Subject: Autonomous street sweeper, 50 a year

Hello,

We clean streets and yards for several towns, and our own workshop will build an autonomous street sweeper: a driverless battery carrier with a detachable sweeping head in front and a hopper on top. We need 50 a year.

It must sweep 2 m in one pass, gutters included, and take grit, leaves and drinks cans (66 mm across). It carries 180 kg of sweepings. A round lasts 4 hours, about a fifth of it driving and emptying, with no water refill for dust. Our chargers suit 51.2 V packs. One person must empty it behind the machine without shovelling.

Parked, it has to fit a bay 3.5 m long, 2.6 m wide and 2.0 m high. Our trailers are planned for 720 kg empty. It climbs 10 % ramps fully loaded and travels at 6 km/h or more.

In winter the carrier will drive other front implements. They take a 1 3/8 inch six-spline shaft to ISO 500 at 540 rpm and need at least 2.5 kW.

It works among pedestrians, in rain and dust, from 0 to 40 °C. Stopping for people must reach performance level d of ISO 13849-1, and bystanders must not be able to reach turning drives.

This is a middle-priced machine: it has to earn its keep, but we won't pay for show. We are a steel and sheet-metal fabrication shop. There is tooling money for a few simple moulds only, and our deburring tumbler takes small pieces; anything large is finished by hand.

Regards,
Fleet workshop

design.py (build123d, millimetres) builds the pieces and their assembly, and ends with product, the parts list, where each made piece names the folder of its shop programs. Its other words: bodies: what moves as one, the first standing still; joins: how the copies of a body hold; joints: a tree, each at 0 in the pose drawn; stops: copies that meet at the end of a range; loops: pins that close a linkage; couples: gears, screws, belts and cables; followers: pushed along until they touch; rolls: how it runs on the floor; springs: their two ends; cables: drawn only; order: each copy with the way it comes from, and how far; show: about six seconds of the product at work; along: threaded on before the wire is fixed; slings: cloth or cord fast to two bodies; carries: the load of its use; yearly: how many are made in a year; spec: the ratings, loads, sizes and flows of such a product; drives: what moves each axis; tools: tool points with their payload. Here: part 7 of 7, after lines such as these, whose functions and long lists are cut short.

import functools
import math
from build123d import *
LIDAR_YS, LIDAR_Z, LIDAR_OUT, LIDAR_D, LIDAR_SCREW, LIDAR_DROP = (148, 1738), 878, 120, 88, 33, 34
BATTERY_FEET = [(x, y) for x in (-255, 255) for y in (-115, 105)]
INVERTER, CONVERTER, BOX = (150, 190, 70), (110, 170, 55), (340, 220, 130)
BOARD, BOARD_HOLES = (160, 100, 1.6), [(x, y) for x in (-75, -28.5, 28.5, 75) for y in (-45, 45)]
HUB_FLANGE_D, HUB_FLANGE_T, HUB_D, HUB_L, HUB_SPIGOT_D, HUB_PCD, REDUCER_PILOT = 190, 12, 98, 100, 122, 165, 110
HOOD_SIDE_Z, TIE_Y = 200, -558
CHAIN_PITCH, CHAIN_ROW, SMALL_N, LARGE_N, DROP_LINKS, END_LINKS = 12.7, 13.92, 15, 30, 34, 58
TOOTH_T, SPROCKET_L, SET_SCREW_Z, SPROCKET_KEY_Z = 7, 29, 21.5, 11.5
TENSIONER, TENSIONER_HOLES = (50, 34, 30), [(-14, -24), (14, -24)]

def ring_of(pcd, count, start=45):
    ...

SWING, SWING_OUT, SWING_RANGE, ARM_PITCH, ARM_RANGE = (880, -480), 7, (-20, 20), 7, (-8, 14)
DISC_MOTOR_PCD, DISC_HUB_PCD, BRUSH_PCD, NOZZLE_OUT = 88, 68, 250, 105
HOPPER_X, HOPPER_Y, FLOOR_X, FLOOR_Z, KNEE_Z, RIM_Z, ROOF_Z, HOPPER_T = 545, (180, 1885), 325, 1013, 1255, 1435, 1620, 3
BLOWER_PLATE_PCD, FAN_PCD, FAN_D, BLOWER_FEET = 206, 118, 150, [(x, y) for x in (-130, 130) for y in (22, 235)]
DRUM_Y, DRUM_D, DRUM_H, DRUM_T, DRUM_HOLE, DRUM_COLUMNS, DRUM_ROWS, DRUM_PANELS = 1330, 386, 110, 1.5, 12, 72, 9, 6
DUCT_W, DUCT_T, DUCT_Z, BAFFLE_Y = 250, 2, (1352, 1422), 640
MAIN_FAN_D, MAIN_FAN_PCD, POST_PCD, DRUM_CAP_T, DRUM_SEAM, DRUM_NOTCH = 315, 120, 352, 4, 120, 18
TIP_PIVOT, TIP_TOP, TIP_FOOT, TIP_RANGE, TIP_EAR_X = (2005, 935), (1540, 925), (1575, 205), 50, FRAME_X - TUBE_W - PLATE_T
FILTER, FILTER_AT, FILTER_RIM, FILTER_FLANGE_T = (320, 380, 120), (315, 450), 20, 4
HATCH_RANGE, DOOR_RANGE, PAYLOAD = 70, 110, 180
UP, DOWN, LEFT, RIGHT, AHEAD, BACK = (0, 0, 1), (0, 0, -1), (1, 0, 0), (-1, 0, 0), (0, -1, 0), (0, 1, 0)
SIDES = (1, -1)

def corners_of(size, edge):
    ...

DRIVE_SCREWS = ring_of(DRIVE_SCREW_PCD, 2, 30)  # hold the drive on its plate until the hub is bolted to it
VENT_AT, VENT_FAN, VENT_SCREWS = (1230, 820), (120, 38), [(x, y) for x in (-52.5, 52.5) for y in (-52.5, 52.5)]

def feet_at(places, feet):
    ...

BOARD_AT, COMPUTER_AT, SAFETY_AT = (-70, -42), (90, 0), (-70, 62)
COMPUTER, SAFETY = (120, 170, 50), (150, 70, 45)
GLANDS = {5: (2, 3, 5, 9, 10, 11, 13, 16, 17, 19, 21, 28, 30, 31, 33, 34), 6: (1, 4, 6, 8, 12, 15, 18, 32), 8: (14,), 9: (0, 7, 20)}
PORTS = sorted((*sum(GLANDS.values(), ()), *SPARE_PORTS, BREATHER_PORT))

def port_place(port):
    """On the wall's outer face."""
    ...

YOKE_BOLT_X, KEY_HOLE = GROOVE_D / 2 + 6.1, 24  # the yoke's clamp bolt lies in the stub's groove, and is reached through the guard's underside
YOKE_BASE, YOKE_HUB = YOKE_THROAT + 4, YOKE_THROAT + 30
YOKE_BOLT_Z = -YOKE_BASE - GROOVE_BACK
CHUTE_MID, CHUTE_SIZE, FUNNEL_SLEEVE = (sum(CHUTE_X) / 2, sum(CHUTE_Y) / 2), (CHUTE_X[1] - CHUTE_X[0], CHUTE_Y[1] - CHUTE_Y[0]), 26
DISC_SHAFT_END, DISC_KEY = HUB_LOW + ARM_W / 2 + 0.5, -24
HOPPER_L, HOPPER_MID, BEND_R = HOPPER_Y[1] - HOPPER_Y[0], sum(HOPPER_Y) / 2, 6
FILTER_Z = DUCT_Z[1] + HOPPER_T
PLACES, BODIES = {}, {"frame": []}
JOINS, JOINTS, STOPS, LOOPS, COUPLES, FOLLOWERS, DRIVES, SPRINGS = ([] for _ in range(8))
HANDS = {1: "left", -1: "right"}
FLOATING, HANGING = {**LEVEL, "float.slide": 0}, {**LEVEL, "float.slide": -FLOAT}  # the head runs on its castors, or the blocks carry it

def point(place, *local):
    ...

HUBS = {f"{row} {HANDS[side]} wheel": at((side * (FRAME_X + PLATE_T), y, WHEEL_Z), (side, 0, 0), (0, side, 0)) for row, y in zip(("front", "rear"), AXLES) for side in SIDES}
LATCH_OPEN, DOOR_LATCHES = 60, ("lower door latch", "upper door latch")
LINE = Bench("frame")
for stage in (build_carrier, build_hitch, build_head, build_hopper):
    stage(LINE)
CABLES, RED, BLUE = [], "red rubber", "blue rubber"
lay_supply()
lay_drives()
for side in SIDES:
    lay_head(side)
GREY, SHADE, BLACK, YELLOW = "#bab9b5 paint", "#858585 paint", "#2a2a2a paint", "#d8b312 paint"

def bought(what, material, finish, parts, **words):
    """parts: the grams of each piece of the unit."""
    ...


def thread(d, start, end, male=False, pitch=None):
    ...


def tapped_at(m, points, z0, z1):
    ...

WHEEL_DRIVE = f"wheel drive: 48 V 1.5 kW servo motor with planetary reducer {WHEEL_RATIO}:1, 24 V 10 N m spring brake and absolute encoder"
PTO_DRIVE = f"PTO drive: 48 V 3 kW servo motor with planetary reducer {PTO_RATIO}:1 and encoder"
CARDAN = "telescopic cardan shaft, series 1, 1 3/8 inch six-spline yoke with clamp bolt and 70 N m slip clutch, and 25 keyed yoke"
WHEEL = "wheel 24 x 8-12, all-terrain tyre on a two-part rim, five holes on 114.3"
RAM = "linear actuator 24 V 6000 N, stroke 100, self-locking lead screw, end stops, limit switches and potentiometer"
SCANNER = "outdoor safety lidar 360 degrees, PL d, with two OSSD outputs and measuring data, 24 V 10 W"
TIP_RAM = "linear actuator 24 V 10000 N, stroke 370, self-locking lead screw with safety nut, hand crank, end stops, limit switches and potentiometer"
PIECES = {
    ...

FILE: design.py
    **{f"Large washer M{m}": {"bought": f"large washer for M{m}", "material": "steel", "finish": "zinc steel"} for m in (5, 6, 8, 10)},
    **{f"Panel nut M{d}": {"bought": f"panel nut M{d} x 1.5", "material": "brass", "finish": "nickel", "threads": [thread(d, (0, 0, 0), (0, 0, 5), pitch=1.5)]} for d in (20, 22, 40)},
    **{name: {"bought": "rubber grommet for a {} mm hole, {} mm panel".format(*name.split()[-1].split("x")), "material": "rubber", "finish": "black rubber"} for name in PLACES if name.startswith("Grommet")},
    "Clinch nut M6": {"bought": "CLINCH M6"}, "Insert M5": {"bought": "INSERT M5x8"},
    **bought("sealed self-aligning ball bearing 2205-2RS", "steel", "steel", {"Bearing 2205 outer": 105, "Bearing 2205 inner": 55}),
    **bought("taper roller bearing 32008", "steel", "steel", {"Bearing 32008 cup": 89, "Bearing 32008 cone": 181}),
    **bought("taper roller bearing 30205", "steel", "steel", {"Bearing 30205 cup": 50, "Bearing 30205 cone": 100}),
    **bought("flange bearing unit UCFC205", "cast iron", BLACK, {"Flange unit": 820, "Flange unit ring": 130}),
    **bought("flanged composite bush 20 x 23 x 16.5", "bronze", "bronze", {"Bush 20": 17}),
    **bought("flanged composite bush 20 x 23 x 11.5", "bronze", "steel", {"Short bush 20": 13}),
    **bought("flanged composite bush 16 x 18 x 12", "bronze", "bronze", {"Bush 16": 8}),
    **bought("shim rings 20 x 36, 0.5 and 1 thick, stacked to suit", "steel", "zinc steel", {"Shim pack 20": 27}),
    **bought("turnbuckle link M20 with lock nuts and two ball ends for 16 pins", "steel", BLACK, {"Pitch link": 760, "Pitch link end": 420, "Link ball": 45}),
    **bought("shaft seal 50 x 68 x 8 NBR", "rubber NBR", "black rubber", {"Hub seal": 25}),
    **bought("shaft seal 35 x 52 x 7 NBR", "rubber NBR", "black rubber", {"Input seal": 15}),
    **bought("shaft seal 25 x 40 x 7 NBR", "rubber NBR", "black rubber", {"Output seal": 10}),
    **bought("self-locking shaft nut KM8, M40 x 1.5", "steel", "steel", {"Shaft nut": 85}, threads=[thread(40, (0, 0, 0), (0, 0, 9), pitch=1.5)]),
    **bought("spacer ring 25 x 32 x 9", "steel", "steel", {"Shaft spacer": 22}),
    **bought("breather plug M12", "brass", "brass", {"Breather plug": 22}, threads=[thread(12, (0, 0, 0), (0, 0, -10), True)]),
    **bought("straight bevel gear, module 3.5, 16 teeth, case-hardened", "steel", "steel", {"Bevel pinion": 240}),
    **bought("straight bevel gear, module 3.5, 24 teeth, case-hardened, two keyways", "steel", "steel", {"Bevel wheel": 440}),
    **bought("sprocket 08B-2, 15 teeth, hardened, bore 25", "steel", "steel", {"Sprocket 15": 370}, threads=[thread(6, (22.5, 0, SET_SCREW_Z), (15.8, 0, SET_SCREW_Z))]),
    **bought("sprocket 08B-2, 30 teeth, hardened, hub 39 long, bore 38 with two keyways", "steel", "steel", {"Sprocket 30": 1400}, threads=[thread(6, (29, 0, SET_SCREW_Z), (22.3, 0, SET_SCREW_Z))]),
    **bought(f"self-lubricating roller chain 08B-2 with sintered bushes, {DROP_LINKS} links", "steel", "blackened steel", {"Drop chain": 17 * DROP_LINKS}),
    **bought(f"self-lubricating roller chain 08B-2 with sintered bushes, {END_LINKS} links", "steel", "blackened steel", {"End chain": 17 * END_LINKS}),
    **bought("spring chain tensioner for 08B-2 with a polyethylene shoe, travel 25", "PA6", "black plastic", {"Chain tensioner": 75}, threads=tapped_at(5, TENSIONER_HOLES, -15, 15)),
    **bought("auger flighting 160 x 36, pitch 73, 2 thick, left hand", "steel", "zinc steel", {"Short flight": 300}),
    **bought("auger flighting 160 x 25, pitch 160, 2 thick, right hand", "steel", "zinc steel", {"Long flight": 1620}),
    **bought("rubber blanking plug with a pull tab, for an 80 mm hole", "rubber", "black rubber", {"Clean-out plug": 28}),
    **bought("shim rings 10 x 22, 0.5 and 1 thick, stacked to suit", "steel", "zinc steel", {"Shim pack 10": 7}),
    **bought(WHEEL_DRIVE, "steel", BLACK, {"Wheel reducer": 7200, "Wheel reducer output": 3600, "Wheel motor": 4300, "Wheel motor rotor": 2300, "Wheel brake": 1900, "Wheel encoder": 180}),
    **bought(PTO_DRIVE, "steel", BLACK, {"PTO reducer": 6800, "PTO reducer output": 3200, "PTO motor": 7200, "PTO motor rotor": 4100, "PTO encoder": 180}),
    **bought(WHEEL, "aluminium", "aluminium", {"Rim": 4200}), **bought(WHEEL, "rubber", "#303030 rubber", {"Tyre": 8600}),
    **bought(RAM, "aluminium", BLACK, {"Ram": 4400}), **bought(RAM, "stainless steel", "stainless steel", {"Ram rod": 1300}),
    **bought(CARDAN, "steel", "blackened steel", {"PTO yoke": 1600, "Gearbox yoke": 520, "Cross": 260, "Needle cup": 6}),
    **bought(CARDAN, "steel", "#c9c0ad paint", {"Outer tube": 1300, "Inner tube": 1100}), **bought(CARDAN, "PP", "black plastic", {"Cardan boot": 190, "Cardan bell": 70}),
    **bought("brushless geared motor 24 V 100 W, 25:1, with Hall encoder and built-in current-limiting driver", "aluminium", BLACK, {"Disc motor": 1900, "Disc motor shaft": 220}),
    **bought("disc brush 335 / 490, steel wire and PP tufts", "PP", "#3a3a3a plastic", {"Disc brush": 2400}),
    **bought("wafer brush ring 120 / 320, PP filaments", "PP", "#8e8b86 plastic", {"Wafer": 190}),
    **bought("swivel castor 125, M12 stem, 250 kg", "steel", BLACK, {"Castor head": 220, "Castor fork": 560}),
    **bought("swivel castor 125, M12 stem, 250 kg", "rubber", "black rubber", {"Castor wheel": 520}),
    **bought("vented snap-in filler cap with submersible pump 24 V 20 W and low-level float switch", "PP", "black plastic", {"Tank cap": 260}),
    **bought("brass needle valve with push-in fittings", "brass", "brass", {"Valve": 110}), **bought("brass needle valve with push-in fittings", "POM", "#2f7fd0 plastic", {"Valve fitting": 8}),
    **bought("clip-on flat-jet nozzle 0.1 l/min with anti-drip valve, for 12 tube", "PP", "#2f7fd0 plastic", {"Spray nozzle": 25}),
    **bought("flat-jet nozzle 0.1 l/min with anti-drip valve, on an M6 stud", "PP", "black plastic", {"Disc nozzle": 30}, threads=[thread(6, (0, 0, 0), (0, 0, -6), True)]),
    **bought("push-in reducer, 12 tube to 8 hose", "brass", "nickel", {"Bar fitting": 30}),
    **bought("cable P-clip 9, for an M5 screw", "PA6", "black plastic", {"Cable clip": 3}),
    **bought("twin hose clamp 10", "PP", "black plastic", {"Hose clamp": 28}),
    **bought("suction hose 150, smooth bore, polyurethane-coated fabric in a wire helix", "fabric", "#262626 rubber", {"Hose": 2600}, flexible=True),
    **bought("worm-drive hose clip 140 to 160", "stainless steel", "stainless steel", {"Hose band": 70}),
    **bought("EC external-rotor motor 48 V 2.5 kW 7500 rpm with its blower wheel, Hall sensors and built-in CAN driver with one switched output", "aluminium", SHADE, {"Blower motor": 2600, "Blower wheel": 1200}),
    **bought("washable pleated polyester panel filter 320 x 380 x 120, 3 square metres, with gasketed flange", "PET", "#d9d6cc plastic", {"Filter": 1500}),
    **bought("vibration motor 48 V 30 W", "aluminium", BLACK, {"Shaker": 650}),
    **bought("EC external-rotor motor 48 V 2.2 kW 5200 rpm with its backward-curved plug fan wheel 315, Hall sensors and built-in CAN driver", "aluminium", SHADE, {"Main fan motor": 3600, "Main fan wheel": 2700}),
    **bought("inlet ring for a plug fan 315", "aluminium", "aluminium", {"Inlet ring": 190}),
    **bought("slide-in rubber grommet 18 x 18 for a 12 cable", "rubber", "black rubber", {"Drum grommet": 3}),
    **bought(TIP_RAM, "aluminium", BLACK, {"Tip ram": 5800}), **bought(TIP_RAM, "stainless steel", "stainless steel", {"Tip ram rod": 2200}),
    **bought("shim rings 20 x 36, 0.2 and 0.5 thick, stacked to suit", "steel", "zinc steel", {"Thin shim pack 20": 16}),
    **bought("spacer sleeve 8.4 x 16 x 4", "steel", "zinc steel", {"Shell sleeve": 4.6}),
    **bought("spacer sleeve 13 x 30 x 20", "steel", "zinc steel", {"Bumper spacer": 90}),
    **bought("self-adhesive safety contact edge 30 x 36, 580 long, 8.2 kohm, PL d", "rubber EPDM", "black rubber", {"Contact edge": 380}),
    **bought("fan filter 120 with washable mat, IP54", "PA6", "black plastic", {"Vent filter": 70}),
    **{name: piece for what, name in [(f"cable gland M16 x 1.5, IP68, for a {d} mm cable", f"Gland {d}") for d in GLANDS] + [("blanking plug M16 x 1.5, IP68", "Blanking plug"), ("membrane vent plug M16 x 1.5, IP68", "Box breather")]
       for piece in bought(what, "PA6", "black plastic", {name: 7}, threads=[thread(16, (0, 0, 0), (0, 0, -8), True, 1.5)]).values()},
    **bought("gas spring 200 N, stroke 150, with eyes", "steel", BLACK, {"Gas strut": 170}), **bought("gas spring 200 N, stroke 150, with eyes", "steel", "chrome", {"Gas strut rod": 80}),
    **bought("butt hinge 110 x 64", "stainless steel", "stainless steel", {"Hinge leaf": 110, "Hinge flap": 85}),
    **bought("toggle latch 100", "stainless steel", "stainless steel", {"Latch base": 45, "Latch lever": 70}),
    **bought("keyed 19-pole panel socket M40 with its plug, 25 A, IP67", "PA6", "black plastic", {"Head socket": 150}, threads=[thread(40, (0, 0, 0), (0, 0, -22), True, 1.5)]),
    **bought("keyed panel socket M40 with its plug, four poles 70 A, six signal poles and two coaxial, IP67", "PA6", "black plastic", {"Deck socket": 170}, threads=[thread(40, (0, 0, 0), (0, 0, -14), True, 1.5)]),
    **bought("plunger guard switch 22 mm, two contacts, 3 mm overtravel, IP67", "PA6", "black plastic", {"Hatch switch": 55}, threads=[thread(22, (0, 0, 0), (0, 0, -14), True, 1.5)]),
    **bought("blind rivet nut M6, countersunk head, sheet 1.5 to 4", "steel", "zinc steel", {"Rivet nut M6": 3.4}, threads=[thread(6, (0, 0, -4.7), (0, 0, -11.2))]),
    **bought("spacer sleeve 6.4 x 10 x 3", "steel", "zinc steel", {"Seal spacer": 1.1}),
    **bought("LiFePO4 battery 51.2 V 300 Ah with BMS, protection and thermistors", "steel", "#33383d paint", {"Battery": 135000}, threads=tapped_at(10, BATTERY_FEET, 0, 20)),
    **bought("axial fan 120 x 38, 24 V 6 W, IP68, with M5 inserts", "PBT", "black plastic", {"Vent fan": 260}, threads=tapped_at(5, VENT_SCREWS, 0, VENT_FAN[1])),
    **bought("three-phase inverter 48 V 120 A peak, CAN, safe torque off", "aluminium", "aluminium", {"Inverter": 1700}),
    **bought("three-channel DC motor driver 24 V 3 x 20 A, short-circuit proof, CAN", "aluminium", "aluminium", {"Hitch driver": 900}),
    **bought("DC-DC converter 48 V to 24 V 1200 W, current-limited", "aluminium", "aluminium", {"Converter": 1300}),
    **bought("contactor 400 A, 24 V coil", "PA6", "black plastic", {"Contactor": 430}),
    **bought("fuse 300 A in its holder", "PA6", "black plastic", {"Main fuse": 160}),
    **bought("fuse 100 A in its holder", "PA6", "black plastic", {"Charge fuse": 140}),
    **bought("fuse 5 A in its holder", "PA6", "black plastic", {"Control fuse": 110}),
    **bought("fuse 40 A in its holder", "PA6", "black plastic", {"Board fuse": 110}),
    **bought("fuse block 58 V, eight ways: five 100 A, two 70 A and 40 A, with cover", "PA6", "black plastic", {"Fuse block": 560}),
    **bought("precharge relay 24 V with resistor 25 ohm", "PA6", "black plastic", {"Precharge unit": 170}),
    **bought("potted DC-DC converter 48 V to 24 V 150 W", "aluminium", "aluminium", {"Control converter": 260}),
    **bought("bus bar 400 A, four studs, with cover", "PA6", "black plastic", {"Bus bar": 200}),
    **bought("die-cast enclosure 340 x 220 x 134, IP66, with tapped entries", "aluminium", SHADE, {"Control box": 2650, "Control box lid": 800}),
    **bought("navigation computer 24 V 60 W with IMU and two antenna sockets", "aluminium", "black plastic", {"Computer": 1200}),
    **bought("GNSS and LTE puck antenna, M20", "ASA", "black plastic", {"Antenna": 140}, threads=[thread(20, (0, 0, 0), (0, 0, -14), True, 1.5)]),
    **bought("safety controller 24 V, PL e, with OSSD inputs and a data switch", "PC", "yellow plastic", {"Safety controller": 350}),
    **bought(SCANNER, "aluminium", "#dcdcd8 paint", {"Lidar": 560}), **bought(SCANNER, "PC", "#141414 plastic", {"Lidar window": 40}),
    **bought("LED lamp 24 V 3 W, M20", "PC", "#b0b0ac plastic", {"Lamp": 30}, threads=[thread(20, (0, 0, 0), (0, 0, -20), True, 1.5)]),
    **bought("emergency stop button 22 mm, two NC contacts", "PA6", "red plastic", {"Stop button": 70}, threads=[thread(22, (0, 0, 0), (0, 0, -14), True, 1.5)]),
    **bought("radio emergency stop receiver 24 V, two safety contacts, with its hand-held sender", "PA6", "black plastic", {"Stop receiver": 140}, threads=[thread(22, (0, 0, 0), (0, 0, -14), True, 1.5)]),
    **bought("battery isolator switch 350 A", "PA6", "red plastic", {"Isolator": 260}, threads=[thread(40, (0, 0, 0), (0, 0, -20), True, 1.5)]),
    **bought("charging socket 60 V 80 A with lagging pilot contact and cap", "PA6", "black plastic", {"Charging socket": 150}, threads=[thread(40, (0, 0, 0), (0, 0, -20), True, 1.5)]),
}
for name, threads in {
    **{f"{kind} reducer": tapped_at(10, ring_of(HUB_PCD, 4), 0, -18) + tapped_at(6, DRIVE_SCREWS, 0, -12) for kind in ("Wheel", "PTO")},
    "Lidar": tapped_at(6, [(0, s * LIDAR_SCREW) for s in SIDES], 0, 12), "Disc motor": tapped_at(6, ring_of(DISC_MOTOR_PCD, 4), 0, 14),
    "Disc motor shaft": tapped_at(8, [(0, 0)], DISC_SHAFT_END, DISC_SHAFT_END + 20), "Disc brush": tapped_at(6, ring_of(BRUSH_PCD, 4, 20), 0, -18),
    "Blower motor": tapped_at(5, ring_of(FAN_PCD, 4), 0, -10), "Castor head": [thread(12, (0, 0, 0), (0, 0, 20), True)], "Valve": [thread(8, (0, 0, 0), (0, 0, -9), True)],
    "PTO yoke": [thread(12, (YOKE_BOLT_X, -26, YOKE_BOLT_Z), (YOKE_BOLT_X, 26, YOKE_BOLT_Z))], "Gearbox yoke": [thread(8, (25, 0, 13 - YOKE_HUB), (15.8, 0, 13 - YOKE_HUB))], "Flange unit ring": [thread(6, (17, 0, 29), (12.5, 0, 29))],
    "Main fan motor": tapped_at(6, ring_of(MAIN_FAN_PCD, 4), 0, -15),
    "Control box": [thread(16, point(port_place(port)), point(port_place(port), 0, 0, -4), pitch=1.5) for port in PORTS] + tapped_at(5, corners_of(BOX, 9), BOX[2], BOX[2] - 14) + tapped_at(3, feet_at([BOARD_AT], BOARD_HOLES), 14, 4)
    + tapped_at(6, feet_at([COMPUTER_AT], corners_of(COMPUTER, 9)) + feet_at([SAFETY_AT], corners_of(SAFETY, 9)), 14, 4),
}.items():
    PIECES[name]["threads"] = threads


def sweeping(second, arms):
    turns = {"PTO": 540, "auger": 360, "left disc": 360, "right disc": 360, "blower": 900, "main fan": 900}
    return {"move": {"lift": 0, **FLOATING, "roll": 300 * second, **{joint: second * angle for joint, angle in turns.items()}, **arms}, "seconds": 1, "steady": True}


product = {
    "name": "Autonomous street sweeper robot", "yearly": 50,

    "pieces": PIECES, "bodies": BODIES, "joins": JOINS, "joints": JOINTS, "stops": STOPS, "loops": LOOPS, "couples": COUPLES, "followers": FOLLOWERS, "drives": DRIVES, "springs": SPRINGS,
    "slings": [["Hose-1", "head", "frame"]],  # the hose bends and shortens between funnel and inlet, and carries no load
    "rolls": {"along": AHEAD, "wheels": [[name, f"Tyre-{k + 1}"] for k, name in enumerate(HUBS)]},
    "tools": [{"on": "Tub-1", "at": [0, HOPPER_MID, KNEE_Z], "payload_kg": PAYLOAD}],
    "carries": [{"on": ["Tub-1"], "newtons": round(9.81 * PAYLOAD)}],
    "order": LINE.steps,
    # Supply
    # 51.2 V: battery, 300 A fuse, isolator, two 400 A contactors in series, fuse block; back over the bus bar (cables 14, 70 mm2).
    #   The charging socket joins behind the main fuse, through a 100 A fuse and a contactor of its own: it is dead until its pilot contact (5) closes, and that locks the drives.
    #   The precharge unit runs from the control fuse to the 40 A way.
    #   Four wheel inverters, 31 A rated and 95 A peak, a 100 A way each: a motor cable (14, 3 x 6 mm2) and an encoder cable (6) to each wheel drive.
    #   PTO inverter, 63 A rated and 120 A peak, a 100 A way: motor cable (20, 3 x 16 mm2) and encoder cable.
    #   Blower, 52 A, a 70 A way: two cores (6) and CAN through the deck socket to its built-in driver, which also switches the filter shaker (4).
    #   Main fan, 46 A, a 70 A way: two cores (6) to the deck socket, and on with CAN in one cable (12) to its built-in driver.
    # 24 V power, 50 A: the converter, on the 40 A way.
    #   Output board, 18 A rated and 31 A with all three motors at their peak, behind a 40 A fuse; each branch has a fuse of its own on the board:
    #   four wheel brakes 0.8 A (2 A fuses, cable 5) through the safety controller's contact, two disc motors and the auger's, 4.2 A and 8.4 A peak (10 A, 9),
    #   two pumps 0.85 A (2 A, 6, with the float switch's cores), lamps 0.25 A a side (1 A, 5).
    #   Hitch driver, 3 x 20 A: the two lift rams, 14 A each at full load, or the tip ram, 13 A, with their limit switches and potentiometers (9). Lift rams, discs, auger and pumps unplug at the two head sockets.
    # 24 V control, 6 A: the control converter, behind the isolator and a 5 A fuse. It also feeds the vent fan (4).
    #   Computer, which reads the two antennas (5) and, through the safety controller (4), the lidars' data.
    #   Safety controller, which feeds the three contactor coils, the precharge relay and the five inverters' safe torque off (5). On two channels it reads the four lidars' fields (6),
    #   three stop buttons and the hatch switch in series (5, 6), the radio stop (6), the bumper's contact edge (5), the charging pilot and the computer's heartbeat.
    # Any of these stops the drives on a ramp, takes their torque off and opens both contactors, and the spring brakes fall. CAN (5, blue) joins computer, board, inverters, hitch driver, fans and battery.
    "cables": CABLES,
    "show": [{**sweeping(1, {"left swing": -18}), "light": True}, sweeping(2, {"left swing": 0, "right swing": -18}), sweeping(3, {"right swing": 0}),
             {"move": {"lift": 5.5, **HANGING}, "seconds": 0.3},
             {"move": {"lift": 22, **HANGING, "roll": 300, **{f"{hand} arm": ARM_RANGE[0] for hand in HANDS.values()}, **{latch: LATCH_OPEN for latch in DOOR_LATCHES}}, "seconds": 0.7},
             {"move": {"door": 90, "roll": 0}, "seconds": 0.6}, {"move": {"tip": TIP_RANGE}, "seconds": 1.1}, {"move": {"tip": 0}, "seconds": 0.7}],
    # The 4 hours are a round with a fifth of its time in transit and tipping; sweeping without a break takes 4.5 kW and lasts 3.4.
    "spec": {"grams": 720000, "volts": 51.2, "run_hours": 4,
             "flows": [{"of": "air", "bar": 0.025, "in": [*CHUTE_MID, HOOD_SIDE_Z], "out": [FILTER_AT[0], FILTER_AT[1], KNEE_Z], "bore": 90},
                       {"of": "air", "bar": 0.025, "in": [FILTER_AT[0], FILTER_AT[1] + 100, FILTER_Z + 50], "out": [0, DRUM_Y + POST_PCD / 2, ROOF_Z + DRUM_H / 2], "bore": 8},
                       {"of": "air", "bar": 0.025, "in": [FILTER_AT[0], FILTER_AT[1] + 100, FILTER_Z + 50], "out": [0, HOPPER_Y[1] - 20, DUCT_Z[0] + 27], "bore": 8}]},
}
